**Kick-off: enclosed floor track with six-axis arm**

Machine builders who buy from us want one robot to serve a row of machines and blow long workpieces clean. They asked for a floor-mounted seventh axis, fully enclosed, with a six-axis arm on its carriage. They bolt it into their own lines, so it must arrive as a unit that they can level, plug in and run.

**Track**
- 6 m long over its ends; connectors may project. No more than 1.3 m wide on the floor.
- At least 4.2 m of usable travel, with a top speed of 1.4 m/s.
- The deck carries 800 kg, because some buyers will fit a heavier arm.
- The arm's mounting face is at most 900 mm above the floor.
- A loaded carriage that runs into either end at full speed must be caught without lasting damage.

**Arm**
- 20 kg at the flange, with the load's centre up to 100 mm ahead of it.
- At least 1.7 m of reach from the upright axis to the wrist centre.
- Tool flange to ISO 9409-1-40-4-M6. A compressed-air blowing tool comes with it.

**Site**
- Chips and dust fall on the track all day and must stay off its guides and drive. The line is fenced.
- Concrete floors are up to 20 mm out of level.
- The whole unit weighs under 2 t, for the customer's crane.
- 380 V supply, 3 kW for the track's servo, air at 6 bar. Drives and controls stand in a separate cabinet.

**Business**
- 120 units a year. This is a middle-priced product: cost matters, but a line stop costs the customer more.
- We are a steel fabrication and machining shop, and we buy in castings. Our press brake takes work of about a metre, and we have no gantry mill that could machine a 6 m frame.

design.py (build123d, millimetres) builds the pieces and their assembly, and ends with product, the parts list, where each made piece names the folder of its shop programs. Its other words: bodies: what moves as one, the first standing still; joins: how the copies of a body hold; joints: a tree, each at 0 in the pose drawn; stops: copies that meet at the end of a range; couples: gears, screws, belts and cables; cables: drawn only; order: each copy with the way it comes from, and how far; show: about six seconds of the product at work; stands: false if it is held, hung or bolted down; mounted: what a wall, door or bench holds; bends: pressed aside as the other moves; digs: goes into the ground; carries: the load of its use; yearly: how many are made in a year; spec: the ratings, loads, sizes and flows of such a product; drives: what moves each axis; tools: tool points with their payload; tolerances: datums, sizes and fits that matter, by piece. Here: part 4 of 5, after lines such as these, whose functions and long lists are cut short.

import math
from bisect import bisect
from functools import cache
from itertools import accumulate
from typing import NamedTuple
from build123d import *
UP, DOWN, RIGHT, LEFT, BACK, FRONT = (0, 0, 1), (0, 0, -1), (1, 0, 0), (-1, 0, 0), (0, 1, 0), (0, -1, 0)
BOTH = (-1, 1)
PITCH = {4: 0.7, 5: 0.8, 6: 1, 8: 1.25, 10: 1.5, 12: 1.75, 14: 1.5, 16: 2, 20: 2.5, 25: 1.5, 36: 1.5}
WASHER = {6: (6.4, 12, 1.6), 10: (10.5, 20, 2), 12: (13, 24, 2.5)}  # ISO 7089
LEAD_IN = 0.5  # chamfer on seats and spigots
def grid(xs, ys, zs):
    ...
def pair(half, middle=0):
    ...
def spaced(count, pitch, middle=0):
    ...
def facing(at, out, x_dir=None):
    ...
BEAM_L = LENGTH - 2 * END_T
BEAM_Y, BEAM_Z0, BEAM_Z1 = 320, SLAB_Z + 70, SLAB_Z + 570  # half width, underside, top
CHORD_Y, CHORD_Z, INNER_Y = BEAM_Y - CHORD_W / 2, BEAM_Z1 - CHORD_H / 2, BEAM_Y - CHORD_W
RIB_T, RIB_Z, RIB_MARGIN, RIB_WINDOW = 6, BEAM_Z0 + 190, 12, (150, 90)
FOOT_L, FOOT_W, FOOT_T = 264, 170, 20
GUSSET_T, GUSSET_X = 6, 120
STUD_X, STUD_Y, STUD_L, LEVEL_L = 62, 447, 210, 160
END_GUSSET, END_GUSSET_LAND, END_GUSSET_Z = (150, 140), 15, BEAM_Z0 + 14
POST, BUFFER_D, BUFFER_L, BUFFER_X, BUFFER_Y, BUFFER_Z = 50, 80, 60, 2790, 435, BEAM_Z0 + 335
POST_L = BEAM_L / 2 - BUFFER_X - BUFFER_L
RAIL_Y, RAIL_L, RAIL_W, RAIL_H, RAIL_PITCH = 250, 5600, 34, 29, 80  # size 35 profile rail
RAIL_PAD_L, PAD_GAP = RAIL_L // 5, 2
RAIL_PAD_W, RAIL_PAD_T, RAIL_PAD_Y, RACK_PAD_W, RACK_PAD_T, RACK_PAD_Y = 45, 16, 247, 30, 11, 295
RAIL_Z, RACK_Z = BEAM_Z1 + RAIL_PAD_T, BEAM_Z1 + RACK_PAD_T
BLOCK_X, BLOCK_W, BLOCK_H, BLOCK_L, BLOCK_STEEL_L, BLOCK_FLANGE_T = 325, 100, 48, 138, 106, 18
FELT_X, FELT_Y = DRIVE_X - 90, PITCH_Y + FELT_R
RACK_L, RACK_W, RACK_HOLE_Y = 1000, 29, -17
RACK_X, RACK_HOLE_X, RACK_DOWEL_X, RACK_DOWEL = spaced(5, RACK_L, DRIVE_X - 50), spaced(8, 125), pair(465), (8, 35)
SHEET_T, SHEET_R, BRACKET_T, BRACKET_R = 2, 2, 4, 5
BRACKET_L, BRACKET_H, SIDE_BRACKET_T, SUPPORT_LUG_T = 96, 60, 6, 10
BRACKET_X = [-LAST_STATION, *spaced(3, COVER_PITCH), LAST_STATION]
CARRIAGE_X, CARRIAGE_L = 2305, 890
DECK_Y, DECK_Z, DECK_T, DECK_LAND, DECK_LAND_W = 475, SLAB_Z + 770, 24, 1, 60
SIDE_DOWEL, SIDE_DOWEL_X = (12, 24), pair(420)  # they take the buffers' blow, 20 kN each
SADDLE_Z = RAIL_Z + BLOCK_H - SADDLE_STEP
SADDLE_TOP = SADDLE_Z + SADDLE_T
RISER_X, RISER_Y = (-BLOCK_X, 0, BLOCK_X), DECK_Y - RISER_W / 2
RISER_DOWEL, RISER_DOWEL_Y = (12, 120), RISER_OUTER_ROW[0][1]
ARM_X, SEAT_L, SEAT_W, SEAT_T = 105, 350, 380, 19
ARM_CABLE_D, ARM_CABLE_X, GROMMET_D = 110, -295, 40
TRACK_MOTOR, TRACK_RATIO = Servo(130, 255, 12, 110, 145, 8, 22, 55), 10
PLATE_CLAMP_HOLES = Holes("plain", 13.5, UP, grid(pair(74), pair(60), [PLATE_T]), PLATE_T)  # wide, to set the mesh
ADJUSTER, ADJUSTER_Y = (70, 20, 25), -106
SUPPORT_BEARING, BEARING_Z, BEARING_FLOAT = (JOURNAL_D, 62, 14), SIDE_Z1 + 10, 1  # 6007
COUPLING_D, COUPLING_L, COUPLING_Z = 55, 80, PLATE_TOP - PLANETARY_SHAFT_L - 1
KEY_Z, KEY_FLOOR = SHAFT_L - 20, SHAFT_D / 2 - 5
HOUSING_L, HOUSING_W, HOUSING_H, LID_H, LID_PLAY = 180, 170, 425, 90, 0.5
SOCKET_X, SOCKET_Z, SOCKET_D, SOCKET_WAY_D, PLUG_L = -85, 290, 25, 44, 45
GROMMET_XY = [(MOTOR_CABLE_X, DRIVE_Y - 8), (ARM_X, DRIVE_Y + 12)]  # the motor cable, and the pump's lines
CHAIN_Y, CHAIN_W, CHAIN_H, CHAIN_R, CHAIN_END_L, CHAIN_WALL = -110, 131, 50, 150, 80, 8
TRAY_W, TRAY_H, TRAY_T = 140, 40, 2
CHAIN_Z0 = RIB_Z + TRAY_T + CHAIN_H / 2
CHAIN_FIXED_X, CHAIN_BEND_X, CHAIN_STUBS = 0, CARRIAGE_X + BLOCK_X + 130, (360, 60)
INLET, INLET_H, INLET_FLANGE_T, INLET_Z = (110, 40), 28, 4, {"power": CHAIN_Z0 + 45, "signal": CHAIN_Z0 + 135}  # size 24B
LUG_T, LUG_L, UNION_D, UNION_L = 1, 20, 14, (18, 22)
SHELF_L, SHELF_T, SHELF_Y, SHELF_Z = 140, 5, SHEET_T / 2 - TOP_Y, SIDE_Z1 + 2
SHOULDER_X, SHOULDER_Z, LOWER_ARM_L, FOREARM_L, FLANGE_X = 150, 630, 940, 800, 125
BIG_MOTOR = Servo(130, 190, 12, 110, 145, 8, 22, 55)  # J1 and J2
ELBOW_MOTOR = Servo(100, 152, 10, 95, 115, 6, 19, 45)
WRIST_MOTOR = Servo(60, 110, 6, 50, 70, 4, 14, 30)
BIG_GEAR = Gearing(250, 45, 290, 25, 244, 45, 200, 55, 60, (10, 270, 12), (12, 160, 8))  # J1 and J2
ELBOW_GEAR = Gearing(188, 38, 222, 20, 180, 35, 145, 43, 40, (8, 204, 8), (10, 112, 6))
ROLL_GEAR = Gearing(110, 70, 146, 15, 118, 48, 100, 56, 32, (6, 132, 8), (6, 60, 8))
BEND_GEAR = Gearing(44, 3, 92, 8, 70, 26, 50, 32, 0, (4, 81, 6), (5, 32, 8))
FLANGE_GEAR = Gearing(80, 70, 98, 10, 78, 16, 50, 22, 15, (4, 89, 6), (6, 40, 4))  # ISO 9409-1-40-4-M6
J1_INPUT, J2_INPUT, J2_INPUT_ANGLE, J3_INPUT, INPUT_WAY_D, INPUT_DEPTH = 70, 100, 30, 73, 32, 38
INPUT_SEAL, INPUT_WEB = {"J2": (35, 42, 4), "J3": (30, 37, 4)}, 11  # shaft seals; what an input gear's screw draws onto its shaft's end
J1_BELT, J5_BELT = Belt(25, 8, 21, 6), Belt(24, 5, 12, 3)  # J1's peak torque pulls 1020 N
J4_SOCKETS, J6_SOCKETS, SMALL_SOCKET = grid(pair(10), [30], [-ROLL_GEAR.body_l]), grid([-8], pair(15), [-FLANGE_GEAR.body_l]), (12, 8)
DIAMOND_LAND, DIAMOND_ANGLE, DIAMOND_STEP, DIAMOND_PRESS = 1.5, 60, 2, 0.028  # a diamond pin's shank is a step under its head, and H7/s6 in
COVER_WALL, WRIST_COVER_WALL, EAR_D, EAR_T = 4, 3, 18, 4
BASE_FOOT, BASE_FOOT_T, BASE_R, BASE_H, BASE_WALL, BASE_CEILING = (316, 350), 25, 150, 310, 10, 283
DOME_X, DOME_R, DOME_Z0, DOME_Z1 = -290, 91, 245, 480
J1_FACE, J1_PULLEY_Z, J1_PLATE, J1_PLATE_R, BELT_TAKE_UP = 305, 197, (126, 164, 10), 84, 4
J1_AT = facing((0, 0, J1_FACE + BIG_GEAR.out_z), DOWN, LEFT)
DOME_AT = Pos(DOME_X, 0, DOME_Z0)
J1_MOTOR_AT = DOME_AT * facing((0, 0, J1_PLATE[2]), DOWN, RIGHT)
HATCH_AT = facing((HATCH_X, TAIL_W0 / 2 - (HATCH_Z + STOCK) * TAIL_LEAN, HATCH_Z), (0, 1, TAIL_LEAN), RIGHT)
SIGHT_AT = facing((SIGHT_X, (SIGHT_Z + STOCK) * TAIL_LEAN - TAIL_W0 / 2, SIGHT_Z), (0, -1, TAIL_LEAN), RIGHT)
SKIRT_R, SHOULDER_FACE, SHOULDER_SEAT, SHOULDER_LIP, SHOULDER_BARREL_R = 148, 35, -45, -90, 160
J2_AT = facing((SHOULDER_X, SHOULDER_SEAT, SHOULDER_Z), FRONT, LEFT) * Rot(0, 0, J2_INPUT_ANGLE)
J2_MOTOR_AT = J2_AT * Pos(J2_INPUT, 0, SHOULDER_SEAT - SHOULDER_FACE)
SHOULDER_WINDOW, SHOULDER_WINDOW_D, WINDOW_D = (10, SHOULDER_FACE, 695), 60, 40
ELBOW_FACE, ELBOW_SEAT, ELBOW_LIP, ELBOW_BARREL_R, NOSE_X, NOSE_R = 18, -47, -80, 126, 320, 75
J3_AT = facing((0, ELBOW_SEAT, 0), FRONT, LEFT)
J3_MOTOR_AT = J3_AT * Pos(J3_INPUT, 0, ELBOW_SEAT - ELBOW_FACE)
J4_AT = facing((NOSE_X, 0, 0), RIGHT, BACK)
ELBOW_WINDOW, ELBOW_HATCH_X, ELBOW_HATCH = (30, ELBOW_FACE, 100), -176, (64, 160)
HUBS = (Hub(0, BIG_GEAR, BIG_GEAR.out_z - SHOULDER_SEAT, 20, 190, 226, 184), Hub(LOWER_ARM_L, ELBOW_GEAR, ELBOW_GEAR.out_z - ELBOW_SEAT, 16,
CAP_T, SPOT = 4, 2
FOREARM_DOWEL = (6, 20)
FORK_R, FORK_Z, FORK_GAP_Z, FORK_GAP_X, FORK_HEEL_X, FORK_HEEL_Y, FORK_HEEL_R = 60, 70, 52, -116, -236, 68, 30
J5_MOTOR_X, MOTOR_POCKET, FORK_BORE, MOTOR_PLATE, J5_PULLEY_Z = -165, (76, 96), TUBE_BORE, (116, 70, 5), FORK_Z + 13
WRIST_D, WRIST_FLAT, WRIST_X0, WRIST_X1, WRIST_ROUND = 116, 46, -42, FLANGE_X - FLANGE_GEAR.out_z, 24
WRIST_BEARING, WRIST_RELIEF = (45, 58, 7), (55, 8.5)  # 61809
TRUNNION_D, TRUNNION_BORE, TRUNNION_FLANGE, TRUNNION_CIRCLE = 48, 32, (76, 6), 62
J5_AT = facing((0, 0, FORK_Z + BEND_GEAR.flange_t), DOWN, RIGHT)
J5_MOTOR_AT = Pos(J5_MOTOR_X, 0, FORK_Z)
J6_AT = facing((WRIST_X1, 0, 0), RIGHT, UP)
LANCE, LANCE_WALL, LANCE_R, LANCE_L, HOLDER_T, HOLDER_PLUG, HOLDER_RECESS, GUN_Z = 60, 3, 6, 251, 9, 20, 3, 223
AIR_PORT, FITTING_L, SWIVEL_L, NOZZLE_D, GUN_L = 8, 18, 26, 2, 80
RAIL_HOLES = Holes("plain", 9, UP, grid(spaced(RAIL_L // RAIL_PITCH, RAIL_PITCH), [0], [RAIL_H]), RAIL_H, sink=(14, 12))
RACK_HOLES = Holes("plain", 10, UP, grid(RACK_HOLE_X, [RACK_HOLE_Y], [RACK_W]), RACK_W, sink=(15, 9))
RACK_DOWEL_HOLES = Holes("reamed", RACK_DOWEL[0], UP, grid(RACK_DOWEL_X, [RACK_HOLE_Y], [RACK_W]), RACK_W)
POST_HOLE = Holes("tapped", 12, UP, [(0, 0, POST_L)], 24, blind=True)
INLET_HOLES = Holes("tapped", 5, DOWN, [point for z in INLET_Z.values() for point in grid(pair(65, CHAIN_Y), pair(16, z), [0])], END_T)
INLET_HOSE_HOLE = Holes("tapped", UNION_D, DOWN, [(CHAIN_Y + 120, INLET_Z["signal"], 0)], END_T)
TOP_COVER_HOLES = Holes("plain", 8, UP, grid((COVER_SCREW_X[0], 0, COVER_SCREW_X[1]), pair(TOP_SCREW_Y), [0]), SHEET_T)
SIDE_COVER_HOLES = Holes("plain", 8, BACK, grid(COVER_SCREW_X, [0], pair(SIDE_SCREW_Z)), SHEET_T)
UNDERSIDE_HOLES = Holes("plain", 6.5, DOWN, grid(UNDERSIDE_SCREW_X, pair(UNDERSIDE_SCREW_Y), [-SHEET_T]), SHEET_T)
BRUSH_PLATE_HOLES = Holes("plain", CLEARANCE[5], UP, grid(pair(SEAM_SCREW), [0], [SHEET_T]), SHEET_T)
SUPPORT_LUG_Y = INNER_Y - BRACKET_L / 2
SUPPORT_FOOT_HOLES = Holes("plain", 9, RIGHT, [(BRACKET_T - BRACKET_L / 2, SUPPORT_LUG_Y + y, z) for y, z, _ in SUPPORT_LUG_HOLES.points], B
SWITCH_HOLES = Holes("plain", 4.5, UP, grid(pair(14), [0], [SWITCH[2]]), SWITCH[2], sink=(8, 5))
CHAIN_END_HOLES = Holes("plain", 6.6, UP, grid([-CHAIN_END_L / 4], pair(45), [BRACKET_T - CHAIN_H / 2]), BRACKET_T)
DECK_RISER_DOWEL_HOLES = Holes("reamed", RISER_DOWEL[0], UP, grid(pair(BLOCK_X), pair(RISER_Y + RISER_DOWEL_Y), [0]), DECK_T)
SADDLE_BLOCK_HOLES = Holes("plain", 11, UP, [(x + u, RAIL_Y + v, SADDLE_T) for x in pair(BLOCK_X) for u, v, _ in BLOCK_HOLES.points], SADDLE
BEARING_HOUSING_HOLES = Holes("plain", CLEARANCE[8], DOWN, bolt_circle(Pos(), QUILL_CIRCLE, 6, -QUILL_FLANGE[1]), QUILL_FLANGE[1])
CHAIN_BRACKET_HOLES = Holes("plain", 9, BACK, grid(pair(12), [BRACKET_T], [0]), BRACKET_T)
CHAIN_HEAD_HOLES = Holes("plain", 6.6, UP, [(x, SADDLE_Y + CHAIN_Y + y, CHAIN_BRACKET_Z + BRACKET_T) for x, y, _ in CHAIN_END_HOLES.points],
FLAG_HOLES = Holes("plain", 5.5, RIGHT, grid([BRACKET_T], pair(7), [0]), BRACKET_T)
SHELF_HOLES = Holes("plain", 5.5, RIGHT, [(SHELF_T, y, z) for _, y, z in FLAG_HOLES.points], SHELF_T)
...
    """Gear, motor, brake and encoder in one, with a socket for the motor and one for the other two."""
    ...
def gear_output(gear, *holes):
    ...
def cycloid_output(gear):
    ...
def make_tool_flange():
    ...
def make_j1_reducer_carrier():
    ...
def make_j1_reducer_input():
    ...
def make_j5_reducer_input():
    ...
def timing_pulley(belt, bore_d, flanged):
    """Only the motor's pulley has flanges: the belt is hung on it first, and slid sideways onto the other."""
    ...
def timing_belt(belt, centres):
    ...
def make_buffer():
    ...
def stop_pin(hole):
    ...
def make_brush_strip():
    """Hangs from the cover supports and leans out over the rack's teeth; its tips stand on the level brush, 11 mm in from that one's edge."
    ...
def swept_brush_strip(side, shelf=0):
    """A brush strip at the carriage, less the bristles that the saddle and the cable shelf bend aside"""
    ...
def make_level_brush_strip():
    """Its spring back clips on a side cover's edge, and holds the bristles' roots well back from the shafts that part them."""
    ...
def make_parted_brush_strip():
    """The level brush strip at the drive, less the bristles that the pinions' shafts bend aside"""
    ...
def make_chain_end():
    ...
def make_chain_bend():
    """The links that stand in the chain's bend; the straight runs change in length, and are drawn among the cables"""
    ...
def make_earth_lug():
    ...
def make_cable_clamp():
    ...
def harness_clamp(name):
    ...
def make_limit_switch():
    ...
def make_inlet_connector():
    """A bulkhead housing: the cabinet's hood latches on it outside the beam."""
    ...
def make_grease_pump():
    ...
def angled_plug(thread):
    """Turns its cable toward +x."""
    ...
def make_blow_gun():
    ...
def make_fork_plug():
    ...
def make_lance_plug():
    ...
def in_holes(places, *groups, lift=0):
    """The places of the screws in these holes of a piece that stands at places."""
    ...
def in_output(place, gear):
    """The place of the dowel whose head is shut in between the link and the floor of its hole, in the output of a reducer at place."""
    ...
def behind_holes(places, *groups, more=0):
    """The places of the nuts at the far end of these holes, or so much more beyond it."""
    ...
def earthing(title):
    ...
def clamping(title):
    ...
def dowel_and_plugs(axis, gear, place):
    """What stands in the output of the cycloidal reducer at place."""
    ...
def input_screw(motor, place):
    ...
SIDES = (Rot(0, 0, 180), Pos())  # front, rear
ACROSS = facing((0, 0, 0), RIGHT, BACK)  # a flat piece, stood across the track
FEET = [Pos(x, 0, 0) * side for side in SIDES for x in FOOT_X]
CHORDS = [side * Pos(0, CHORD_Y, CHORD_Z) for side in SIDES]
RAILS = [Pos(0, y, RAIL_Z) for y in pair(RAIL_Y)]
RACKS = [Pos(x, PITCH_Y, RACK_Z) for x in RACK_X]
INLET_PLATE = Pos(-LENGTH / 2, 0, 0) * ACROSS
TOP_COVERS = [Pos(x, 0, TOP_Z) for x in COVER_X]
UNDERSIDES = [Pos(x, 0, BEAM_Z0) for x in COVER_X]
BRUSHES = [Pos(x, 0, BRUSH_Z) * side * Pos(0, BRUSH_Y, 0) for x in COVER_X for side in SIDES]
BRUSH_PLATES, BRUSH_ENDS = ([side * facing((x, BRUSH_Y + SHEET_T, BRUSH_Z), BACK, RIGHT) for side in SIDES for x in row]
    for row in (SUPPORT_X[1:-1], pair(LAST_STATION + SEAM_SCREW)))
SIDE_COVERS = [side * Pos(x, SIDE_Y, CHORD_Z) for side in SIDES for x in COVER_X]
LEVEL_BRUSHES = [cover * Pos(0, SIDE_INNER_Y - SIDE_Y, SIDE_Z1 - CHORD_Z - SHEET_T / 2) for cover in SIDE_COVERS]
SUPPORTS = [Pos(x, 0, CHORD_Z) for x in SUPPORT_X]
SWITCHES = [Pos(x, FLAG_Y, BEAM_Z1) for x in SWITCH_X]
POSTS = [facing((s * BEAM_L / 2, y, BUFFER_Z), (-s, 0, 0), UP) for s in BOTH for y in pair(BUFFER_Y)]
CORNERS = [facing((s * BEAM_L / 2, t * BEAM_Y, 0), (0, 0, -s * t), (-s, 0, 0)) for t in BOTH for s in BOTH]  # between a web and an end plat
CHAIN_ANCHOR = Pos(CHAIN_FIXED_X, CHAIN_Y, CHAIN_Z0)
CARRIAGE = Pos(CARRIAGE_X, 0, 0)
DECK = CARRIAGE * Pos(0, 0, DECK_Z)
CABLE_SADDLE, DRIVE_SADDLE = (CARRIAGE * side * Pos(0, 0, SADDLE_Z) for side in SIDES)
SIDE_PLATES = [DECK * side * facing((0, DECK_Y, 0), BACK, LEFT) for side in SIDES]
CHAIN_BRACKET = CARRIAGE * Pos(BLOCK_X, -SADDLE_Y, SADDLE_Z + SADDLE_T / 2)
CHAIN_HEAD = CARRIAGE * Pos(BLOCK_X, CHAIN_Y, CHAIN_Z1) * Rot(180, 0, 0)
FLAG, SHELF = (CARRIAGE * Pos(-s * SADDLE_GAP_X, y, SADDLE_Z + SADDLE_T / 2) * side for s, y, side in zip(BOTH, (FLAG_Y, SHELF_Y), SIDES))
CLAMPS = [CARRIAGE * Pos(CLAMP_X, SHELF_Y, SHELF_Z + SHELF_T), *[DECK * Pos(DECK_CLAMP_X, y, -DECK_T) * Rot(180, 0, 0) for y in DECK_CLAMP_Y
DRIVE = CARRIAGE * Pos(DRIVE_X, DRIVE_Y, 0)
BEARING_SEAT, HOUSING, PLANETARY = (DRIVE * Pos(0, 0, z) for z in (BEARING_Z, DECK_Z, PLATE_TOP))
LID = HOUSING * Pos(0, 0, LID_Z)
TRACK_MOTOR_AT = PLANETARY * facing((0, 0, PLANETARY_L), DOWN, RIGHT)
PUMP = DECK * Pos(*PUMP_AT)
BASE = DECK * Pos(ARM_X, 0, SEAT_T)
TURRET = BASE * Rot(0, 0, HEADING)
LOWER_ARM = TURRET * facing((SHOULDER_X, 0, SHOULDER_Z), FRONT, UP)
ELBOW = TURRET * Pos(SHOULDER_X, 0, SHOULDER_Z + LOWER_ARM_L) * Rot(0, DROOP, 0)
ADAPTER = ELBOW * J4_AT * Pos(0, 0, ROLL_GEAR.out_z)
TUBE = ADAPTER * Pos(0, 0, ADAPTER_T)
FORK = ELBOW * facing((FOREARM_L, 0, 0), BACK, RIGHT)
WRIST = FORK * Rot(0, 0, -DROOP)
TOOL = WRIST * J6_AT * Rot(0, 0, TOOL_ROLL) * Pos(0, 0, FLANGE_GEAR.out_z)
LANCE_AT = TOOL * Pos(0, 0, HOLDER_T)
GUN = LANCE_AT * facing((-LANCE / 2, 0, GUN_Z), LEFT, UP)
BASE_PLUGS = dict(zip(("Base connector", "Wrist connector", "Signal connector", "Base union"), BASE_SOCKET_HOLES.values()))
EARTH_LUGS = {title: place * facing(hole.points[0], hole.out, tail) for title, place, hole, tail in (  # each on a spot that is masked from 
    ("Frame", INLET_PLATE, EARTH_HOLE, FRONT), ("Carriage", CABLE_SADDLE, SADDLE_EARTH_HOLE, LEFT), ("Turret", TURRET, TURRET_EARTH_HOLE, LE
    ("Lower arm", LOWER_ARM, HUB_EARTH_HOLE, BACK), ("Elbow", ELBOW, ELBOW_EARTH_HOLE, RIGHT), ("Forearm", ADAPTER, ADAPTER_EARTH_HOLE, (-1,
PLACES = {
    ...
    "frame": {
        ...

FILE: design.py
        "Stop rib": [side * Pos(x, 0, 0) * ACROSS for side in SIDES for x in pair(BEAM_L / 2 - POST_L + RIB_T / 2)],
        "Front chord": CHORDS[:1],
        "Rear chord": CHORDS[1:],
        "Rail pad": [side * Pos(x, RAIL_PAD_Y, BEAM_Z1) for side in SIDES for x in spaced(RAIL_L // RAIL_PAD_L, RAIL_PAD_L)],
        "Rack pad": [Pos(x, RACK_PAD_Y, BEAM_Z1) for x in RACK_X],
        "Foot plate": [foot * Pos(0, BEAM_Y, BEAM_Z0) for foot in FEET],
        "Foot gusset": [foot * Pos(x, BEAM_Y, BEAM_Z0 + FOOT_T) * ACROSS for foot in FEET for x in pair(GUSSET_X)],
        "Inlet end plate": [INLET_PLATE],
        "End plate": [Pos(BEAM_L / 2, 0, 0) * ACROSS],
        "End gusset": [Pos(0, 0, z) * corner for corner in CORNERS for z in (END_GUSSET_Z, BUFFER_Z - (POST + GUSSET_T) / 2)],
        "Stop web": [Pos(0, 0, BUFFER_Z + (POST - RIB_T) / 2) * corner for corner in CORNERS],
        "Stop post": POSTS,
        "Buffer": in_holes(POSTS, POST_HOLE),
        "Rail": RAILS,
        "Rail screw": in_holes(RAILS, RAIL_HOLES),
        "Rack": RACKS,
        "Rack screw": in_holes(RACKS, RACK_HOLES),
        "Rack dowel": in_holes(RACKS, RACK_DOWEL_HOLES, lift=1 - RACK_W - RACK_PAD_T),
        "Limit switch": SWITCHES,
        "Switch screw": in_holes(SWITCHES, SWITCH_HOLES),
        **{name: [INLET_PLATE * facing((CHAIN_Y, z, 0), DOWN, RIGHT)] for name, z in zip(("Inlet connector", "Signal inlet"), INLET_Z.values())},
        "Inlet screw": in_holes([INLET_PLATE], INLET_HOLES, lift=INLET_FLANGE_T),
        "Inlet union": in_holes([INLET_PLATE], INLET_HOSE_HOLE),
        **earthing("Frame"),
        "Chain anchor": [CHAIN_ANCHOR],
        "Chain anchor screw": in_holes([CHAIN_ANCHOR], CHAIN_END_HOLES),
        "Chain anchor nut": behind_holes([CHAIN_ANCHOR], CHAIN_END_HOLES, more=TRAY_T),
        "Support lug": [support * Pos(-BRACKET_L / 2 - SUPPORT_LUG_T, SUPPORT_LUG_Y, 0) * ACROSS for support in SUPPORTS],
        "Cover support": SUPPORTS,
        "Support nut": behind_holes(TOP_COVERS, TOP_COVER_HOLES, more=BRACKET_T),
        "Support screw": in_holes(SUPPORTS, SUPPORT_FOOT_HOLES),
        "Side bracket": [side * Pos(x, BEAM_Y, CHORD_Z) * Rot(0, 180 * (x < 0), 0) for side in SIDES for x in BRACKET_X],
        "Underside sheet": UNDERSIDES,
        "Underside screw": in_holes(UNDERSIDES, UNDERSIDE_HOLES),
        "Side cover": SIDE_COVERS,
        "Side cover screw": in_holes(SIDE_COVERS, SIDE_COVER_HOLES),
        "Top cover": TOP_COVERS,
        "Top cover screw": in_holes(TOP_COVERS, TOP_COVER_HOLES),
        "Brush strip": BRUSHES[:-2],
        "Level brush strip": LEVEL_BRUSHES[:-1],
        "Parted brush strip": LEVEL_BRUSHES[-1:],
        "Cable brush strip": BRUSHES[-2:-1],
        "Swept brush strip": BRUSHES[-1:],
        "Brush plate": BRUSH_PLATES,
        "Brush screw": in_holes(BRUSH_PLATES, BRUSH_PLATE_HOLES),
        "Brush end screw": BRUSH_ENDS,
    },
    "chain bend": {"Chain bend": [Pos(CHAIN_BEND_X, CHAIN_Y, CHAIN_Z0 + CHAIN_R)]},
    "carriage": {
        "Guide block": [CARRIAGE * Pos(*at) for at in grid(pair(BLOCK_X), pair(RAIL_Y), [RAIL_Z])],
        "Cable saddle": [CABLE_SADDLE],
        "Drive saddle": [DRIVE_SADDLE],
        "Block screw": in_holes([CABLE_SADDLE, DRIVE_SADDLE], SADDLE_BLOCK_HOLES),
        "Chain bracket": [CHAIN_BRACKET],
        "Chain bracket screw": in_holes([CHAIN_BRACKET], CHAIN_BRACKET_HOLES),
        "Chain head": [CHAIN_HEAD],
        "Chain head screw": in_holes([CHAIN_HEAD], CHAIN_END_HOLES),
        "Chain head nut": in_holes([CHAIN_BRACKET], CHAIN_HEAD_HOLES),
        "Switch flag": [FLAG],
        "Cable shelf": [SHELF],
        "Flag screw": in_holes([FLAG], FLAG_HOLES),
        "Shelf screw": in_holes([SHELF], SHELF_HOLES),
        "Cable clamp": CLAMPS,
        "Clamp screw": in_holes(CLAMPS, CLAMP_HOLES),
        **earthing("Carriage"),
        "Bearing housing": [HOUSING],
        "Pinion bearing outer": [BEARING_SEAT],
        "Bearing screw": in_holes([HOUSING], BEARING_HOUSING_HOLES),
        "Felt axle": [DRIVE_SADDLE * Pos(FELT_X, FELT_Y, 0)],
        "Riser": [CARRIAGE * side * Pos(x, RISER_Y, SADDLE_TOP) for side in SIDES for x in RISER_X],
        "Deck": [DECK],
        "Deck screw": in_holes([DECK], DECK_HOLES),
        "Riser dowel": in_holes([DECK], DECK_RISER_DOWEL_HOLES, lift=(SADDLE_Z - DECK_Z - RISER_DOWEL[1]) / 2),
        "Deck grommet": [DECK * Pos(x, y) for x, y in GROMMET_XY],
        "Side plate": SIDE_PLATES,
        "Striker": [CARRIAGE * facing((s * CARRIAGE_L / 2, t * DECK_Y, BUFFER_Z), (0, 0, s * t), (-s, 0, 0)) for t in BOTH for s in BOTH],
        "Striker rib": [CARRIAGE * side * Pos(0, DECK_Y, BUFFER_Z) for side in SIDES],
        "Side plate screw": in_holes(SIDE_PLATES, SIDE_PLATE_HOLES),
        "Side plate dowel": in_holes(SIDE_PLATES, SIDE_DOWEL_HOLES, lift=-SIDE_DOWEL[1]),
        "Reducer plate": [HOUSING],
        "Plate washer": in_holes([HOUSING], PLATE_CLAMP_HOLES),
        "Plate screw": in_holes([HOUSING], PLATE_CLAMP_HOLES, lift=WASHER[10][2]),
        "Adjusting block": [HOUSING * Pos(0, ADJUSTER_Y, 0)],
        "Adjusting block screw": in_holes([HOUSING * Pos(0, ADJUSTER_Y, 0)], ADJUSTER_HOLES),
        "Mesh screw": in_holes([HOUSING * Pos(0, ADJUSTER_Y, 0)], ADJUSTER_SCREW_HOLE),
        "Planetary case": [PLANETARY],
        "Planetary screw": in_holes([HOUSING], PLATE_HOLES),
        "Track motor": [TRACK_MOTOR_AT],
        "Track motor screw": in_holes([TRACK_MOTOR_AT], motor_holes(TRACK_MOTOR)),
        "Drive housing": [HOUSING],
        "Housing back": [HOUSING],
        "Housing screw": in_holes([HOUSING], *HOUSING_HOLES),
        "Housing grommet": [HOUSING * facing((-HOUSING_L / 2, 0, SOCKET_Z), LEFT)],
        "Motor plug": [HOUSING * facing((SOCKET_X, 0, SOCKET_Z), LEFT, DOWN)],
        "Lid nut": behind_holes([HOUSING], *HOUSING_LID_HOLES),
        "Housing lid": [LID],
        "Lid screw": in_holes([LID], *LID_HOLES),
        "Grease pump": [PUMP],
        "Pump screw": in_holes([PUMP], PUMP_HOLES),
        "Seat plate": [DECK * Pos(ARM_X, 0, 0)],
        "Seat dowel": [BASE * Pos(x, y, -(SEAT_T + DOWEL_L) / 2) for x, y in DOWEL_XY],
        "Arm base": [BASE],
        "Base screw": in_holes([BASE], BASE_HOLES),
        **{name: [BASE * facing(Vector(hole.points[0]) + Vector(LEFT) * LEAD_IN, LEFT, DOWN)] for name, hole in BASE_PLUGS.items()},
        "Base grommet": [BASE * facing((0, 0, BASE_CEILING), DOWN)],
        "Dome grommet": in_holes([BASE], BASE_CABLE_HOLES),
        **clamping("Base"),

        "Hatch cover": [BASE * HATCH_AT],
        "Hatch screw": in_holes([BASE * HATCH_AT], HATCH_HOLES),
        "Sight cover": [BASE * SIGHT_AT],
        "Sight screw": in_holes([BASE * SIGHT_AT], SIGHT_HOLES),
        "J1 motor plate": [BASE * DOME_AT],
        "J1 plate washer": in_holes([BASE], BASE_MOTOR_HOLES, lift=J1_PLATE[2]),
        "J1 plate screw": in_holes([BASE], BASE_MOTOR_HOLES, lift=J1_PLATE[2] + WASHER[6][2]),
        "J1 reducer carrier": [BASE * J1_AT],
        **dowel_and_plugs("J1", BIG_GEAR, BASE * J1_AT),
        "J1 carrier screw": in_holes([BASE], BASE_GEAR_HOLES),
        "J1 motor": [BASE * J1_MOTOR_AT],
        "J1 motor screw": in_holes([BASE * J1_MOTOR_AT], motor_holes(BIG_MOTOR)),
        "J1 belt": [BASE * Pos(DOME_X, 0, J1_PULLEY_Z)],
        "Belt guard": [BASE],
        "Guard screw": in_holes([BASE], BASE_GUARD_HOLES, lift=SHEET_T),
        "Motor dome": [BASE],
        "Dome screw": in_holes([BASE], BASE_DOME_HOLES, lift=EAR_T),
    },
    "pinion": {
        "Pinion": [DRIVE * Pos(0, 0, PINION_Z)],
        "Clamping sleeve": [DRIVE * Pos(0, 0, PINION_Z + 7)],
        "Pinion shaft": [DRIVE * Pos(0, 0, RACK_Z)],
        "Pinion bearing inner": [BEARING_SEAT],
        "Shaft key": [DRIVE * Pos(KEY_FLOOR, 0, RACK_Z + KEY_Z)],
        "Coupling": [DRIVE * Pos(0, 0, COUPLING_Z)],
        "Planetary output": [PLANETARY],
    },
    "track rotor": {"Track rotor": [TRACK_MOTOR_AT], "Planetary input": [TRACK_MOTOR_AT]},
    "felt pinion": {"Felt pinion": [CARRIAGE * Pos(FELT_X, FELT_Y, PINION_Z)]},
    "J1 rotor": {"J1 rotor": [BASE * J1_MOTOR_AT], "J1 motor pulley": [BASE * Pos(DOME_X, 0, J1_PULLEY_Z)]},
    "J1 input": {"J1 reducer input": [BASE * J1_AT * Pos(J1_INPUT, 0, 0)], "J1 input pulley": [BASE * Pos(-J1_INPUT, 0, J1_PULLEY_Z) * Rot(0, 0, 180)]},
    "turret": {
        "Turret": [TURRET],
        "J1 reducer case": [TURRET * J1_AT],
        "J1 case screw": in_holes([TURRET * J1_AT], flange_holes(BIG_GEAR)),
        "J1 stop pin": in_holes([TURRET], TURRET_STOP_HOLE),
        "J2 reducer case": [TURRET * J2_AT],
        "J2 case screw": in_holes([TURRET * J2_AT], flange_holes(BIG_GEAR)),
        "J2 input seal": [TURRET * J2_AT * Pos(J2_INPUT, 0, -BIG_GEAR.body_l)],
        "J2 motor": [TURRET * J2_MOTOR_AT],
        "J2 motor screw": in_holes([TURRET * J2_MOTOR_AT], motor_holes(BIG_MOTOR)),
        "Turret grommet": [TURRET * facing(at, BACK) for at in (SHOULDER_WINDOW, (SHOULDER_X, SHOULDER_FACE, SHOULDER_Z))],
        **earthing("Turret"),
        **clamping("Turret"),
        "Shoulder cover": [TURRET],
        "Shoulder cover screw": in_holes([TURRET], TURRET_COVER_HOLES, lift=EAR_T),
    },
    "J2 rotor": {
        "J2 rotor": [TURRET * J2_MOTOR_AT], "J2 input gear": [TURRET * J2_MOTOR_AT], "J2 input screw": input_screw(BIG_MOTOR, TURRET * J2_MOTOR_AT)},
    "lower arm": {
        "Lower arm": [LOWER_ARM],
        "J2 reducer output": [LOWER_ARM * Pos(0, 0, -SHOULDER_SEAT)],
        **dowel_and_plugs("J2", BIG_GEAR, LOWER_ARM * Pos(0, 0, -SHOULDER_SEAT)),
        "J2 output washer": in_holes([LOWER_ARM], HUB_HOLES[0]),
        "J2 output screw": in_holes([LOWER_ARM], HUB_HOLES[0], lift=WASHER[12][2]),
        "J3 reducer output": [LOWER_ARM * Pos(LOWER_ARM_L, 0, -ELBOW_SEAT)],
        **dowel_and_plugs("J3", ELBOW_GEAR, LOWER_ARM * Pos(LOWER_ARM_L, 0, -ELBOW_SEAT)),
        "J3 output washer": in_holes([LOWER_ARM], HUB_HOLES[1]),
        "J3 output screw": in_holes([LOWER_ARM], HUB_HOLES[1], lift=WASHER[10][2]),
        **{f"{axis} hub grommet": [LOWER_ARM * Pos(hub.x, 0, hub.face + hub.wall + SPOT)] for axis, hub in zip(("J2", "J3"), HUBS)},
        **earthing("Lower arm"),
        **clamping("Lower arm"),
        "Shoulder cap": [LOWER_ARM],
        "Elbow cap": [LOWER_ARM],
        "Hub cap screw": in_holes([LOWER_ARM], *HUB_CAP_HOLES, lift=CAP_T),
        "Elbow bumper": in_holes([LOWER_ARM], BUMPER_HOLE),
        "J2 stop pin": in_holes([LOWER_ARM], J2_STOP_HOLE),
    },
    "J3 rotor": {
        "J3 rotor": [ELBOW * J3_MOTOR_AT], "J3 input gear": [ELBOW * J3_MOTOR_AT], "J3 input screw": input_screw(ELBOW_MOTOR, ELBOW * J3_MOTOR_AT)},
    "elbow": {
        "Elbow housing": [ELBOW],
        "J3 reducer case": [ELBOW * J3_AT],
        "J3 case screw": in_holes([ELBOW * J3_AT], flange_holes(ELBOW_GEAR)),
        "J3 input seal": [ELBOW * J3_AT * Pos(J3_INPUT, 0, -ELBOW_GEAR.body_l)],
        "J3 motor": [ELBOW * J3_MOTOR_AT],
        "J3 motor screw": in_holes([ELBOW * J3_MOTOR_AT], motor_holes(ELBOW_MOTOR)),
        "J4 actuator case": [ELBOW * J4_AT],
        "J4 case screw": in_holes([ELBOW * J4_AT], flange_holes(ROLL_GEAR)),
        "Elbow grommet": [ELBOW * facing(at, BACK) for at in (ELBOW_WINDOW, (0, ELBOW_FACE, 0))],
        **earthing("Elbow"),
        **clamping("Elbow"),
        "Elbow cover": [ELBOW],
        "Elbow cover screw": in_holes([ELBOW], ELBOW_COVER_HOLES, lift=EAR_T),
    },
    "forearm": {
        "J4 actuator output": [ELBOW * J4_AT],
        "J4 dowel": [in_output(ELBOW * J4_AT, ROLL_GEAR)],
        "Forearm flange": [ADAPTER],
        "J4 output screw": in_holes([ADAPTER], ADAPTER_HOLES),
        **earthing("Forearm"),
        "Forearm": [TUBE],
        "Forearm dowel": [TUBE * Pos(holes.points[0]) * Pos(0, 0, -FOREARM_DOWEL[1] / 2) for holes in (TUBE_PIN_HOLES, TUBE_DOWEL_HOLE)],
        "Forearm screw": in_holes([ADAPTER], ADAPTER_RIM_HOLES),
        "Wrist fork": [FORK],
        "Fork screw": in_holes([FORK], FORK_NECK_HOLES),
        "Fork plug": in_holes([FORK], FORK_KEY_HOLES),
        "J5 reducer case": [FORK * J5_AT],
        "J5 case screw": in_holes([FORK * J5_AT], flange_holes(BEND_GEAR, DOWN)),
        "Wrist bearing inner": [FORK * Pos(0, 0, -WRIST_FLAT)],
        "Trunnion": [FORK * Pos(0, 0, -FORK_Z)],
        "Trunnion screw": in_holes([FORK], FORK_TRUNNION_HOLES, lift=TRUNNION_FLANGE[1]),
        "Trunnion grommet": [FORK * facing((0, 0, -FORK_Z - TRUNNION_FLANGE[1]), DOWN)],
        "Motor plate": [FORK * J5_MOTOR_AT],
        "Motor plate screw": in_holes([FORK], FORK_PLATE_HOLES, lift=MOTOR_PLATE[2]),
        "J5 motor": [FORK * J5_MOTOR_AT],
        "J5 motor screw": in_holes([FORK * J5_MOTOR_AT], motor_holes(WRIST_MOTOR)),
        "J5 belt": [FORK * Pos(J5_MOTOR_X, 0, J5_PULLEY_Z)],
        "Cable cover": [FORK],
        "Belt cover": [FORK],
        "Wrist cover screw": in_holes([FORK], *FORK_COVER_HOLES, lift=12),
    },
    "J5 rotor": {"J5 rotor": [FORK * J5_MOTOR_AT], "J5 motor pulley": [FORK * Pos(J5_MOTOR_X, 0, J5_PULLEY_Z)]},
    "J5 input": {"J5 reducer input": [FORK * J5_AT], "J5 input pulley": [FORK * Pos(0, 0, J5_PULLEY_Z)]},
    "wrist": {
        "Wrist body": [WRIST],
        "J5 reducer output": [WRIST * J5_AT],
        "J5 output screw": in_holes([WRIST], WRIST_GEAR_HOLES),
        "Wrist bearing outer": [WRIST * Pos(0, 0, -WRIST_FLAT)],
        "J6 actuator case": [WRIST * J6_AT],
        "J6 case screw": in_holes([WRIST * J6_AT], flange_holes(FLANGE_GEAR)),
    },
    "tool": {
        "Tool flange": [TOOL * Pos(0, 0, -FLANGE_GEAR.out_z)],
        "Tool dowel": [TOOL * Pos(FLANGE_DOWEL_HOLE.points[0][0], 0, -TOOL_DOWEL_HEAD)],
        "Lance holder": [TOOL],
        "Holder screw": in_holes([TOOL], HOLDER_HOLES),
        "Air swivel": in_holes([TOOL], HOLDER_PORTS[0]),
        "Air fitting": in_holes([TOOL], HOLDER_PORTS[1]) + in_holes([GUN], GUN_PORT),
        "Lance": [LANCE_AT],
        "Lance screw": in_holes([LANCE_AT], *LANCE_HOLES),
        "Lance plug": [LANCE_AT * Pos(0, 0, LANCE_L)],
        "Blow gun": [GUN],
        "Gun screw": in_holes([LANCE_AT], LANCE_GUN_HOLES),
    },
}
PLACES_OF = {name: places for pieces in PLACES.values() for name, places in pieces.items()}

CAP_SCREWS = {  # ISO 4762, class 12.9: size, length; all screws without a lock nut or toothed washer get medium threadlocker
    "Rail screw": (8, 30), "Rack screw": (8, 30), "Switch screw": (4, 12), "Inlet screw": (5, 12), "Chain anchor screw": (6, 14), "Support screw": (8, 14),
    **{f"{title} earth screw": (6, 10) for title in EARTH_LUGS}, "Shelf screw": (5, 12), "Clamp screw": (5, 20), "J1 plate screw": (6, 20),
    "Block screw": (10, 25), "Chain bracket screw": (8, 16), "Chain head screw": (6, 16), "Flag screw": (5, 12), "Bearing screw": (8, 25),
    "Deck screw": (12, 120), "Side plate screw": (10, 20), "Plate screw": (10, 45), "Adjusting block screw": (8, 40), "Mesh screw": (8, 50),
    "Planetary screw": (8, 25), "Track motor screw": (8, 25), "Pump screw": (8, 20), "Base screw": (16, 65), "J1 carrier screw": (12, 40),
    "J1 motor screw": (8, 20), "Dome screw": (5, 12), "J1 case screw": (10, 40), "J2 case screw": (10, 40), "J2 motor screw": (8, 25),
    "J2 input screw": (6, 25), "Shoulder cover screw": (5, 12), "J2 output screw": (12, 40), "J3 output screw": (10, 30), "J3 case screw": (8, 35),
    "J3 motor screw": (6, 20), "J3 input screw": (6, 25), "J4 case screw": (6, 25), "Elbow cover screw": (5, 14), "J4 output screw": (6, 20),
    "Forearm screw": (6, 25), "Fork screw": (8, 55), "J5 case screw": (4, 16), "Trunnion screw": (4, 16), "Motor plate screw": (5, 14),
    "J5 motor screw": (4, 10), "Wrist cover screw": (4, 20), "J5 output screw": (5, 16), "J6 case screw": (4, 20), "Holder screw": (6, 20),
    "Gun screw": (6, 14),
}
BUTTON_SCREWS = {  # ISO 7380
    "Side cover screw": (6, 8), "Top cover screw": (6, 10), "Brush screw": (5, 10), "Brush end screw": (5, 8), "Housing screw": (5, 10),
    "Hatch screw": (5, 10), "Sight screw": (4, 10), "Lid screw": (4, 8), "Guard screw": (4, 10), "Hub cap screw": (5, 12), "Lance screw": (5, 12),
    "Underside screw": (5, 8)}
DOWELS = {  # ISO 2338 m6
    "Rack dowel": RACK_DOWEL, "Riser dowel": RISER_DOWEL, "Side plate dowel": SIDE_DOWEL, "Seat dowel": (DOWEL_D, DOWEL_L), "Forearm dowel": FOREARM_DOWEL}
DIAMOND_PINS = {  # diameter, length, length of the head
    **{f"{axis} dowel": (hole.d, 2 * hole.depth, hole.depth + hole.run_out)
        for axis, hole in zip(("J1", "J2", "J3", "J4"), map(output_dowel, (BIG_GEAR, BIG_GEAR, ELBOW_GEAR, ROLL_GEAR)))},
    "Tool dowel": (*TOOL_DOWEL, TOOL_DOWEL_HEAD)}
GROMMETS = {  # hole, length
    **{f"{title} grommet": (BIG_GEAR.bore, 20) for title in ("Base", "Turret", "J2 hub")},
    **{f"{title} grommet": (GROMMET_D, 16) for title in ("Deck", "J3 hub", "Elbow")}, "Dome grommet": (BASE_CABLE_HOLES.d, 16),
    "Housing grommet": (SOCKET_WAY_D, 4), "Trunnion grommet": (TRUNNION_BORE, TRUNNION_FLANGE[1] + TRUNNION_L + LEAD_IN)}


def placed(name, piece):
    return [place * piece for place in PLACES_OF[name]]


def screws(name):
    return placed(name, cap_screw(*CAP_SCREWS[name]) if name in CAP_SCREWS else button_screw(*BUTTON_SCREWS[name]))


def dowels(name):
    return placed(name, dowel(*DOWELS[name]) if name in DOWELS else diamond_pin(*DIAMOND_PINS[name]))


if __name__ == "__main__":
    assembly = Compound(children=[
        *placed("Floor plate", make_floor_plate()),  # Floor plate
        *placed("Anchor", make_anchor()),  # Anchor
        *placed("Foot stud", make_foot_stud()),  # Foot stud
        *placed("Stud nut", make_foot_nut()),  # Stud nut
        *placed("Levelling screw", set_screw(20, LEVEL_L)),  # Levelling screw
        *placed("Foot nut", make_foot_nut()),  # Foot nut
        *placed("Cross rib", make_cross_rib()),  # Cross rib
        *placed("Chain tray", make_chain_tray()),  # Chain tray
        *placed("Beam web", make_beam_web()),  # Beam web
        *placed("Stop rib", make_stop_rib()),  # Stop rib
        *placed("Front chord", make_front_chord()),  # Front chord
        *placed("Rear chord", make_rear_chord()),  # Rear chord
        *placed("Rail pad", make_rail_pad()),  # Rail pad
        *placed("Rack pad", make_rack_pad()),  # Rack pad
        *placed("Foot plate", make_foot_plate()),  # Foot plate
        *placed("Foot gusset", make_foot_gusset()),  # Foot gusset
        *placed("Inlet end plate", make_inlet_end_plate()),  # Inlet end plate
        *placed("End plate", make_end_plate()),  # End plate
        *placed("End gusset", make_end_gusset()),  # End gusset
        *placed("Stop web", make_stop_web()),  # Stop web
        *placed("Stop post", make_stop_post()),  # Stop post
        *placed("Buffer", make_buffer()),  # Buffer
        *placed("Rail", make_rail()),  # Rail
        *screws("Rail screw"),  # Rail screw
        *placed("Rack", make_rack()),  # Rack
        *screws("Rack screw"),  # Rack screw
        *dowels("Rack dowel"),  # Rack dowel
        *placed("Limit switch", make_limit_switch()),  # Limit switch
        *screws("Switch screw"),  # Switch screw
        *placed("Inlet connector", make_inlet_connector()),  # Inlet connector
        *placed("Signal inlet", make_inlet_connector()),  # Signal inlet
        *screws("Inlet screw"),  # Inlet screw
        *placed("Inlet union", hose_union()),  # Inlet union
        *placed("Frame earth lug", make_earth_lug()),  # Frame earth lug
        *placed("Frame earth washer", ring(6.4, 11, LUG_T)),  # Frame earth washer
        *screws("Frame earth screw"),  # Frame earth screw
        *placed("Chain anchor", make_chain_end()),  # Chain anchor
        *screws("Chain anchor screw"),  # Chain anchor screw
        *placed("Chain anchor nut", lock_nut()),  # Chain anchor nut
        *placed("Support lug", make_support_lug()),  # Support lug
        *placed("Cover support", make_cover_support()),  # Cover support
        *placed("Support nut", clinch_nut(6)),  # Support nut
        *screws("Support screw"),  # Support screw
        *placed("Side bracket", make_side_bracket()),  # Side bracket
        *placed("Underside sheet", make_underside_sheet()),  # Underside sheet
        *screws("Underside screw"),  # Underside screw
        *placed("Side cover", make_side_cover()),  # Side cover
        *screws("Side cover screw"),  # Side cover screw
        *placed("Top cover", make_top_cover()),  # Top cover
        *screws("Top cover screw"),  # Top cover screw
        *placed("Brush strip", make_brush_strip()),  # Brush strip
        *placed("Level brush strip", make_level_brush_strip()),  # Level brush strip
        *placed("Parted brush strip", make_parted_brush_strip()),  # Parted brush strip
        *placed("Cable brush strip", swept_brush_strip(-1, SHELF_L)),  # Cable brush strip
        *placed("Swept brush strip", swept_brush_strip(1)),  # Swept brush strip
        *placed("Brush plate", make_brush_plate()),  # Brush plate
        *screws("Brush screw"),  # Brush screw
        *screws("Brush end screw"),  # Brush end screw
        *placed("Chain bend", make_chain_bend()),  # Chain bend
        *placed("Guide block", make_guide_block()),  # Guide block
        *placed("Cable saddle", make_cable_saddle()),  # Cable saddle
        *placed("Drive saddle", make_drive_saddle()),  # Drive saddle
        *screws("Block screw"),  # Block screw
        *placed("Chain bracket", make_chain_bracket()),  # Chain bracket
        *screws("Chain bracket screw"),  # Chain bracket screw
        *placed("Chain head", make_chain_end()),  # Chain head
        *screws("Chain head screw"),  # Chain head screw
        *placed("Chain head nut", lock_nut()),  # Chain head nut
        *placed("Switch flag", make_switch_flag()),  # Switch flag
        *placed("Cable shelf", make_cable_shelf()),  # Cable shelf
        *screws("Flag screw"),  # Flag screw
        *screws("Shelf screw"),  # Shelf screw
        *placed("Cable clamp", make_cable_clamp()),  # Cable clamp
        *screws("Clamp screw"),  # Clamp screw
        *placed("Carriage earth lug", make_earth_lug()),  # Carriage earth lug
        *placed("Carriage earth washer", ring(6.4, 11, LUG_T)),  # Carriage earth washer
        *screws("Carriage earth screw"),  # Carriage earth screw
        *placed("Bearing housing", make_bearing_housing()),  # Bearing housing
        *placed("Pinion bearing outer", bearing_ring(SUPPORT_BEARING, inner=False)),  # Pinion bearing outer
        *screws("Bearing screw"),  # Bearing screw
        *placed("Felt axle", make_felt_axle()),  # Felt axle
        *placed("Riser", make_riser()),  # Riser
        *placed("Deck", make_deck()),  # Deck
        *screws("Deck screw"),  # Deck screw
        *dowels("Riser dowel"),  # Riser dowel
        *placed("Deck grommet", grommet(*GROMMETS["Deck grommet"])),  # Deck grommet
        *placed("Side plate", make_side_plate()),  # Side plate
        *placed("Striker", make_striker()),  # Striker
        *placed("Striker rib", make_striker_rib()),  # Striker rib
        *screws("Side plate screw"),  # Side plate screw
        *dowels("Side plate dowel"),  # Side plate dowel
        *placed("Reducer plate", make_reducer_plate()),  # Reducer plate
        *placed("Plate washer", ring(*WASHER[10])),  # Plate washer
        *screws("Plate screw"),  # Plate screw
        *placed("Adjusting block", make_adjusting_block()),  # Adjusting block
        *screws("Adjusting block screw"),  # Adjusting block screw
        *screws("Mesh screw"),  # Mesh screw
        *placed("Planetary case", make_planetary_case()),  # Planetary case
        *screws("Planetary screw"),  # Planetary screw
        *placed("Track motor", make_track_motor()),  # Track motor
        *screws("Track motor screw"),  # Track motor screw
        *placed("Drive housing", make_drive_housing()),  # Drive housing
        *placed("Housing back", make_housing_back()),  # Housing back
        *screws("Housing screw"),  # Housing screw
        *placed("Housing grommet", grommet(*GROMMETS["Housing grommet"])),  # Housing grommet
        *placed("Motor plug", angled_plug(SOCKET_D)),  # Motor plug
        *placed("Lid nut", clinch_nut(4)),  # Lid nut
        *placed("Housing lid", make_housing_lid()),  # Housing lid
        *screws("Lid screw"),  # Lid screw
        *placed("Grease pump", make_grease_pump()),  # Grease pump
        *screws("Pump screw"),  # Pump screw
        *placed("Seat plate", make_seat_plate()),  # Seat plate
        *dowels("Seat dowel"),  # Seat dowel
        *placed("Arm base", make_arm_base()),  # Arm base
        *screws("Base screw"),  # Base screw
        *placed("Base connector", angled_plug(BASE_PLUGS["Base connector"].d)),  # Base connector
        *placed("Wrist connector", angled_plug(BASE_PLUGS["Wrist connector"].d)),  # Wrist connector
        *placed("Signal connector", angled_plug(BASE_PLUGS["Signal connector"].d)),  # Signal connector
        *placed("Base union", hose_union()),  # Base union
        *placed("Base grommet", grommet(*GROMMETS["Base grommet"])),  # Base grommet
        *placed("Dome grommet", grommet(*GROMMETS["Dome grommet"])),  # Dome grommet
        *placed("Base harness clamp", harness_clamp("Base harness clamp")),  # Base harness clamp
        *placed("Hatch cover", make_hatch_cover()),  # Hatch cover
        *screws("Hatch screw"),  # Hatch screw
        *placed("Sight cover", make_sight_cover()),  # Sight cover
        *screws("Sight screw"),  # Sight screw
        *placed("J1 motor plate", make_j1_motor_plate()),  # J1 motor plate
        *placed("J1 plate washer", ring(*WASHER[6])),  # J1 plate washer
        *screws("J1 plate screw"),  # J1 plate screw
        *placed("J1 reducer carrier", make_j1_reducer_carrier()),  # J1 reducer carrier
        *dowels("J1 dowel"),  # J1 dowel
        *placed("J1 grease plug", set_screw(8, 8)),  # J1 grease plug
        *screws("J1 carrier screw"),  # J1 carrier screw
        *placed("J1 motor", servo_stator(BIG_MOTOR)),  # J1 motor
        *screws("J1 motor screw"),  # J1 motor screw
        *placed("J1 belt", timing_belt(J1_BELT, -DOME_X - J1_INPUT)),  # J1 belt
        *placed("Belt guard", make_belt_guard()),  # Belt guard
        *screws("Guard screw"),  # Guard screw
        *placed("Motor dome", make_motor_dome()),  # Motor dome
        *screws("Dome screw"),  # Dome screw
        *placed("Pinion", make_pinion()),  # Pinion
        *placed("Clamping sleeve", make_clamping_sleeve()),  # Clamping sleeve
        *placed("Pinion shaft", make_pinion_shaft()),  # Pinion shaft
        *placed("Pinion bearing inner", bearing_ring(SUPPORT_BEARING, inner=True)),  # Pinion bearing inner
        *placed("Shaft key", make_shaft_key()),  # Shaft key
        *placed("Coupling", make_coupling()),  # Coupling
        *placed("Planetary output", make_planetary_output()),  # Planetary output
        *placed("Track rotor", servo_rotor(TRACK_MOTOR)),  # Track rotor
        *placed("Planetary input", make_planetary_input()),  # Planetary input
        *placed("Felt pinion", make_felt_pinion()),  # Felt pinion
        *placed("J1 rotor", servo_rotor(BIG_MOTOR)),  # J1 rotor
        *placed("J1 motor pulley", timing_pulley(J1_BELT, BIG_MOTOR.shaft_d, flanged=True)),  # J1 motor pulley
        *placed("J1 reducer input", make_j1_reducer_input()),  # J1 reducer input
        *placed("J1 input pulley", timing_pulley(J1_BELT, BIG_MOTOR.shaft_d, flanged=False)),  # J1 input pulley
        *placed("Turret", make_turret()),  # Turret
        *placed("J1 reducer case", gear_case(BIG_GEAR)),  # J1 reducer case
        *screws("J1 case screw"),  # J1 case screw
        *placed("J1 stop pin", stop_pin(TURRET_STOP_HOLE)),  # J1 stop pin
        *placed("J2 reducer case", gear_case(BIG_GEAR, J2_INPUT, INPUT_SEAL["J2"])),  # J2 reducer case
        *screws("J2 case screw"),  # J2 case screw
        *placed("J2 input seal", shaft_seal(*INPUT_SEAL["J2"])),  # J2 input seal
        *placed("J2 motor", servo_stator(BIG_MOTOR)),  # J2 motor
        *screws("J2 motor screw"),  # J2 motor screw
        *placed("Turret grommet", grommet(*GROMMETS["Turret grommet"])),  # Turret grommet
        *placed("Turret earth lug", make_earth_lug()),  # Turret earth lug
        *placed("Turret earth washer", ring(6.4, 11, LUG_T)),  # Turret earth washer
        *screws("Turret earth screw"),  # Turret earth screw
        *placed("Turret harness clamp", harness_clamp("Turret harness clamp")),  # Turret harness clamp
        *placed("Shoulder cover", make_shoulder_cover()),  # Shoulder cover
        *screws("Shoulder cover screw"),  # Shoulder cover screw
        *placed("J2 rotor", servo_rotor(BIG_MOTOR)),  # J2 rotor
        *placed("J2 input gear", input_gear(BIG_MOTOR, BIG_GEAR, SHOULDER_FACE - SHOULDER_SEAT, INPUT_SEAL["J2"])),  # J2 input gear
        *screws("J2 input screw"),  # J2 input screw
        *placed("Lower arm", make_lower_arm()),  # Lower arm
        *placed("J2 reducer output", cycloid_output(BIG_GEAR)),  # J2 reducer output
        *dowels("J2 dowel"),  # J2 dowel
        *placed("J2 grease plug", set_screw(8, 8)),  # J2 grease plug
        *placed("J2 output washer", ring(*WASHER[12])),  # J2 output washer
        *screws("J2 output screw"),  # J2 output screw
        *placed("J3 reducer output", cycloid_output(ELBOW_GEAR)),  # J3 reducer output
        *dowels("J3 dowel"),  # J3 dowel
        *placed("J3 grease plug", set_screw(8, 8)),  # J3 grease plug
        *placed("J3 output washer", ring(*WASHER[10])),  # J3 output washer
        *screws("J3 output screw"),  # J3 output screw
        *placed("J2 hub grommet", grommet(*GROMMETS["J2 hub grommet"])),  # J2 hub grommet
        *placed("J3 hub grommet", grommet(*GROMMETS["J3 hub grommet"])),  # J3 hub grommet
        *placed("Lower arm earth lug", make_earth_lug()),  # Lower arm earth lug
        *placed("Lower arm earth washer", ring(6.4, 11, LUG_T)),  # Lower arm earth washer
        *screws("Lower arm earth screw"),  # Lower arm earth screw
        *placed("Lower arm harness clamp", harness_clamp("Lower arm harness clamp")),  # Lower arm harness clamp
        *placed("Shoulder cap", make_shoulder_cap()),  # Shoulder cap
        *placed("Elbow cap", make_elbow_cap()),  # Elbow cap
        *screws("Hub cap screw"),  # Hub cap screw
        *placed("Elbow bumper", stop_pin(BUMPER_HOLE)),  # Elbow bumper
        *placed("J2 stop pin", stop_pin(J2_STOP_HOLE)),  # J2 stop pin
        *placed("J3 rotor", servo_rotor(ELBOW_MOTOR)),  # J3 rotor
        *placed("J3 input gear", input_gear(ELBOW_MOTOR, ELBOW_GEAR, ELBOW_FACE - ELBOW_SEAT, INPUT_SEAL["J3"])),  # J3 input gear
        *screws("J3 input screw"),  # J3 input screw
        *placed("Elbow housing", make_elbow_housing()),  # Elbow housing
        *placed("J3 reducer case", gear_case(ELBOW_GEAR, J3_INPUT, INPUT_SEAL["J3"])),  # J3 reducer case
        *screws("J3 case screw"),  # J3 case screw
        *placed("J3 input seal", shaft_seal(*INPUT_SEAL["J3"])),  # J3 input seal
        *placed("J3 motor", servo_stator(ELBOW_MOTOR)),  # J3 motor
        *screws("J3 motor screw"),  # J3 motor screw
        *placed("J4 actuator case", actuator_case(ROLL_GEAR, J4_SOCKETS, ROLL_GAUGE_WAY)),  # J4 actuator case
        *screws("J4 case screw"),  # J4 case screw
        *placed("Elbow grommet", grommet(*GROMMETS["Elbow grommet"])),  # Elbow grommet
        *placed("Elbow earth lug", make_earth_lug()),  # Elbow earth lug
        *placed("Elbow earth washer", ring(6.4, 11, LUG_T)),  # Elbow earth washer
        *screws("Elbow earth screw"),  # Elbow earth screw
        *placed("Elbow harness clamp", harness_clamp("Elbow harness clamp")),  # Elbow harness clamp
        *placed("Elbow cover", make_elbow_cover()),  # Elbow cover
        *screws("Elbow cover screw"),  # Elbow cover screw
        *placed("J4 actuator output", gear_output(ROLL_GEAR, output_dowel(ROLL_GEAR))),  # J4 actuator output
        *dowels("J4 dowel"),  # J4 dowel
        *placed("Forearm flange", make_forearm_flange()),  # Forearm flange
        *screws("J4 output screw"),  # J4 output screw
        *placed("Forearm earth lug", make_earth_lug()),  # Forearm earth lug
        *placed("Forearm earth washer", ring(6.4, 11, LUG_T)),  # Forearm earth washer
        *screws("Forearm earth screw"),  # Forearm earth screw
        *placed("Forearm", make_forearm()),  # Forearm

        *dowels("Forearm dowel"),  # Forearm dowel
        *screws("Forearm screw"),  # Forearm screw
        *placed("Wrist fork", make_wrist_fork()),  # Wrist fork
        *screws("Fork screw"),  # Fork screw
        *placed("Fork plug", make_fork_plug()),  # Fork plug
        *placed("J5 reducer case", gear_case(BEND_GEAR)),  # J5 reducer case
        *screws("J5 case screw"),  # J5 case screw
        *placed("Wrist bearing outer", bearing_ring(WRIST_BEARING, inner=False)),  # Wrist bearing outer
        *placed("Motor plate", make_motor_plate()),  # Motor plate
        *screws("Motor plate screw"),  # Motor plate screw
        *placed("J5 motor", servo_stator(WRIST_MOTOR)),  # J5 motor
        *screws("J5 motor screw"),  # J5 motor screw
        *placed("J5 belt", timing_belt(J5_BELT, -J5_MOTOR_X)),  # J5 belt
        *placed("Cable cover", make_cable_cover()),  # Cable cover
        *placed("Belt cover", make_belt_cover()),  # Belt cover
        *screws("Wrist cover screw"),  # Wrist cover screw
        *placed("J5 rotor", servo_rotor(WRIST_MOTOR)),  # J5 rotor
        *placed("J5 motor pulley", timing_pulley(J5_BELT, WRIST_MOTOR.shaft_d, flanged=True)),  # J5 motor pulley
        *placed("J5 reducer input", make_j5_reducer_input()),  # J5 reducer input
        *placed("J5 input pulley", timing_pulley(J5_BELT, WRIST_MOTOR.shaft_d, flanged=False)),  # J5 input pulley
        *placed("Wrist body", make_wrist_body()),  # Wrist body
        *placed("J5 reducer output", gear_output(BEND_GEAR)),  # J5 reducer output
        *screws("J5 output screw"),  # J5 output screw
        *placed("Trunnion", make_trunnion()),  # Trunnion
        *screws("Trunnion screw"),  # Trunnion screw
        *placed("Trunnion grommet", grommet(*GROMMETS["Trunnion grommet"])),  # Trunnion grommet
        *placed("Wrist bearing inner", bearing_ring(WRIST_BEARING, inner=True)),  # Wrist bearing inner
        *placed("J6 actuator case", actuator_case(FLANGE_GEAR, J6_SOCKETS)),  # J6 actuator case
        *screws("J6 case screw"),  # J6 case screw
        *placed("Tool flange", make_tool_flange()),  # Tool flange
        *dowels("Tool dowel"),  # Tool dowel
        *placed("Lance holder", make_lance_holder()),  # Lance holder
        *screws("Holder screw"),  # Holder screw
        *placed("Air swivel", air_fitting(SWIVEL_L)),  # Air swivel
        *placed("Air fitting", air_fitting(FITTING_L)),  # Air fitting
        *placed("Lance", make_lance()),  # Lance
        *screws("Lance screw"),  # Lance screw
        *placed("Lance plug", make_lance_plug()),  # Lance plug
        *placed("Blow gun", make_blow_gun()),  # Blow gun
        *screws("Gun screw"),  # Gun screw
    ])


# ======== The product
def every(*names):
    return [f"{name}-{k + 1}" for name in names for k in range(len(PLACES_OF[name]))]


def half_of(name, k):
    """The first (0) or the second (1) half of a piece's copies."""
    names = every(name)
    return names[k * len(names) // 2:(k + 1) * len(names) // 2]


def made(material, finish, *names):
    return {name: {"folder": name.lower().replace(" ", "_"), "material": material, "finish": finish} for name in names}


def tapped(*groups):
    return [{"male": False, "d": holes.d, "pitch": PITCH[holes.d], "from": point, "to": tuple(Vector(point) - Vector(holes.out) * holes.depth)}
        for holes in groups for point in holes.points]


def stud(d, z):
    return [{"male": True, "d": d, "pitch": PITCH[d], "from": [0, 0, 0], "to": [0, 0, z]}]


def bought(name, grams, finish="steel", material="steel C45", **more):
    return {"bought": name, "grams": grams, "finish": finish, "material": material, **more}


def servo(axis, motor, name, grams):
    name = f"AC servo motor 380 V {name}, with brake and absolute encoder"
    return {f"{axis} motor": bought(name, round(0.75 * grams), "black paint", "aluminium A380", threads=tapped(MOTOR_SOCKET_HOLE) * (motor is TRACK_MOTOR)),
        f"{axis} rotor": bought(name, round(0.25 * grams), threads=tapped(shaft_end_tap(motor)))}


S355, S235, SHEET_STEEL, ALUMINIUM = "structural steel S355", "mild steel S235", "steel DC01", "aluminium 6061-T6"
DARK_GREY, GREY, LIGHT_GREY, ORANGE, WHITE = "#5c5e61 paint", "#868a8b paint", "#b9bec0 paint", "#ff9a00 paint", "#f0f0f0 paint"
RACK_SET = "helical rack and pinion set, module 3, 28 teeth, quality 6, hardened and ground, with felt lubricating pinion"
PLANETARY_UNIT = "planetary reducer, size 115, 10:1, 230 N m rated and 368 N m peak, with clamp hub"
CHAIN = "cable chain 38 x 115, R150, with end brackets and strain relief combs"
J1_UNIT = "hollow cycloidal reducer, size 155, 100:1, 1470 N m, pulley input, with main bearings and seals"
J2_UNIT = "hollow cycloidal reducer, size 155, 140:1, 1470 N m, with main bearings and seals"
J3_UNIT = "hollow cycloidal reducer, size 50, 120:1, 490 N m, with main bearings and seals"
J4_UNIT = "hollow strain wave actuator, size 32, 51:1, 380 V 750 W, cross-roller bearing for 580 N m, with brake and absolute encoder"
J5_UNIT = "strain wave reducer, size 20, 100:1, with cross-roller bearing"
J6_UNIT = "hollow strain wave actuator, size 17, 81:1, 380 V 200 W, with brake and absolute encoder"
PULLEY_KINDS = (("motor", "flanged"), ("input", "without flanges"))

PIECES = {
    **made(S355, DARK_GREY, "Front chord", "Rear chord", "Beam web", "Cross rib", "Foot plate", "Foot gusset", "End plate", "Inlet end plate", "End gusset",
        "Stop post", "Stop web", "Stop rib", "Rail pad", "Rack pad", "Support lug"),
    **made(S235, DARK_GREY, "Chain tray", "Side bracket"),
    **made(S235, LIGHT_GREY, "Floor plate"),
    **made(SHEET_STEEL, ORANGE, "Top cover", "Side cover"),
    **made(S355, "zinc steel", "Cover support"),
    **made(S235, "zinc steel", "Chain bracket", "Switch flag", "Cable shelf", "Motor plate", "J1 motor plate"),
    **made(S355, GREY, "Deck", "Riser", "Cable saddle", "Drive saddle"),
    **made(S355, ORANGE, "Side plate", "Striker", "Striker rib"),
    **made(S355, "#9a9a3c paint", "Seat plate"),
    **made("steel C45", "blackened steel", "Reducer plate", "Adjusting block", "Bearing housing", "Trunnion"),
    **made("alloy steel 42CrMo4", "blackened steel", "Pinion shaft"),
    **made(SHEET_STEEL, GREY, "Drive housing", "Housing back"),
    **made(SHEET_STEEL, LIGHT_GREY, "Housing lid", "Belt guard"),
    **made(SHEET_STEEL, WHITE, "Hatch cover", "Sight cover"),
    **made(SHEET_STEEL, DARK_GREY, "Brush plate", "Underside sheet"),
    **made("cast iron", WHITE, "Arm base", "Turret"),
    **made("aluminium A356", WHITE, "Lower arm", "Elbow housing", "Wrist fork", "Motor dome", "Shoulder cover", "Elbow cover"),
    **made(ALUMINIUM, WHITE, "Forearm flange", "Forearm", "Wrist body", "Lance holder", "Lance"),
    **made("aluminium 5052-H32", WHITE, "Shoulder cap", "Elbow cap"),
    **made("PA12", WHITE, "Belt cover", "Cable cover"),
    **{name: {"bought": f"ISO4762 M{d}x{length}"} for name, (d, length) in CAP_SCREWS.items()},
    **{name: {"bought": f"ISO7380 M{d}x{length}"} for name, (d, length) in BUTTON_SCREWS.items()},
    "Foot stud": {"bought": f"ROD M20x{STUD_L}", "finish": "blackened steel"},
    "Levelling screw": {"bought": f"ISO4026 M20x{LEVEL_L}", "finish": "blackened steel"},
    **{name: {"bought": "ISO4032 M20", "finish": "blackened steel"} for name in ("Stud nut", "Foot nut")},
    **{name: {"bought": "ISO7089 M10"} for name in ("Plate washer", "J3 output washer")},
    "J1 plate washer": {"bought": "ISO7089 M6"},
    "J2 output washer": {"bought": "ISO7089 M12"},
    **{name: {"bought": "ISO7040 M6"} for name in ("Chain anchor nut", "Chain head nut")},
    "Support nut": {"bought": "CLINCH M6"},
    "Lid nut": {"bought": "CLINCH M4"},
    **{name: {"bought": f"ISO2338 {d}x{length}"} for name, (d, length) in DOWELS.items()},
    **{name: bought(f"diamond locating pin {d} f7 x {length}, shank {d - DIAMOND_STEP} s6, hardened and ground", round(0.004 * d ** 2 * length),
        material="tool steel O1") for name, (d, length, _) in DIAMOND_PINS.items()},
    **{f"{axis} grease plug": {"bought": "ISO4026 M8x8"} for axis in ("J1", "J2", "J3")},
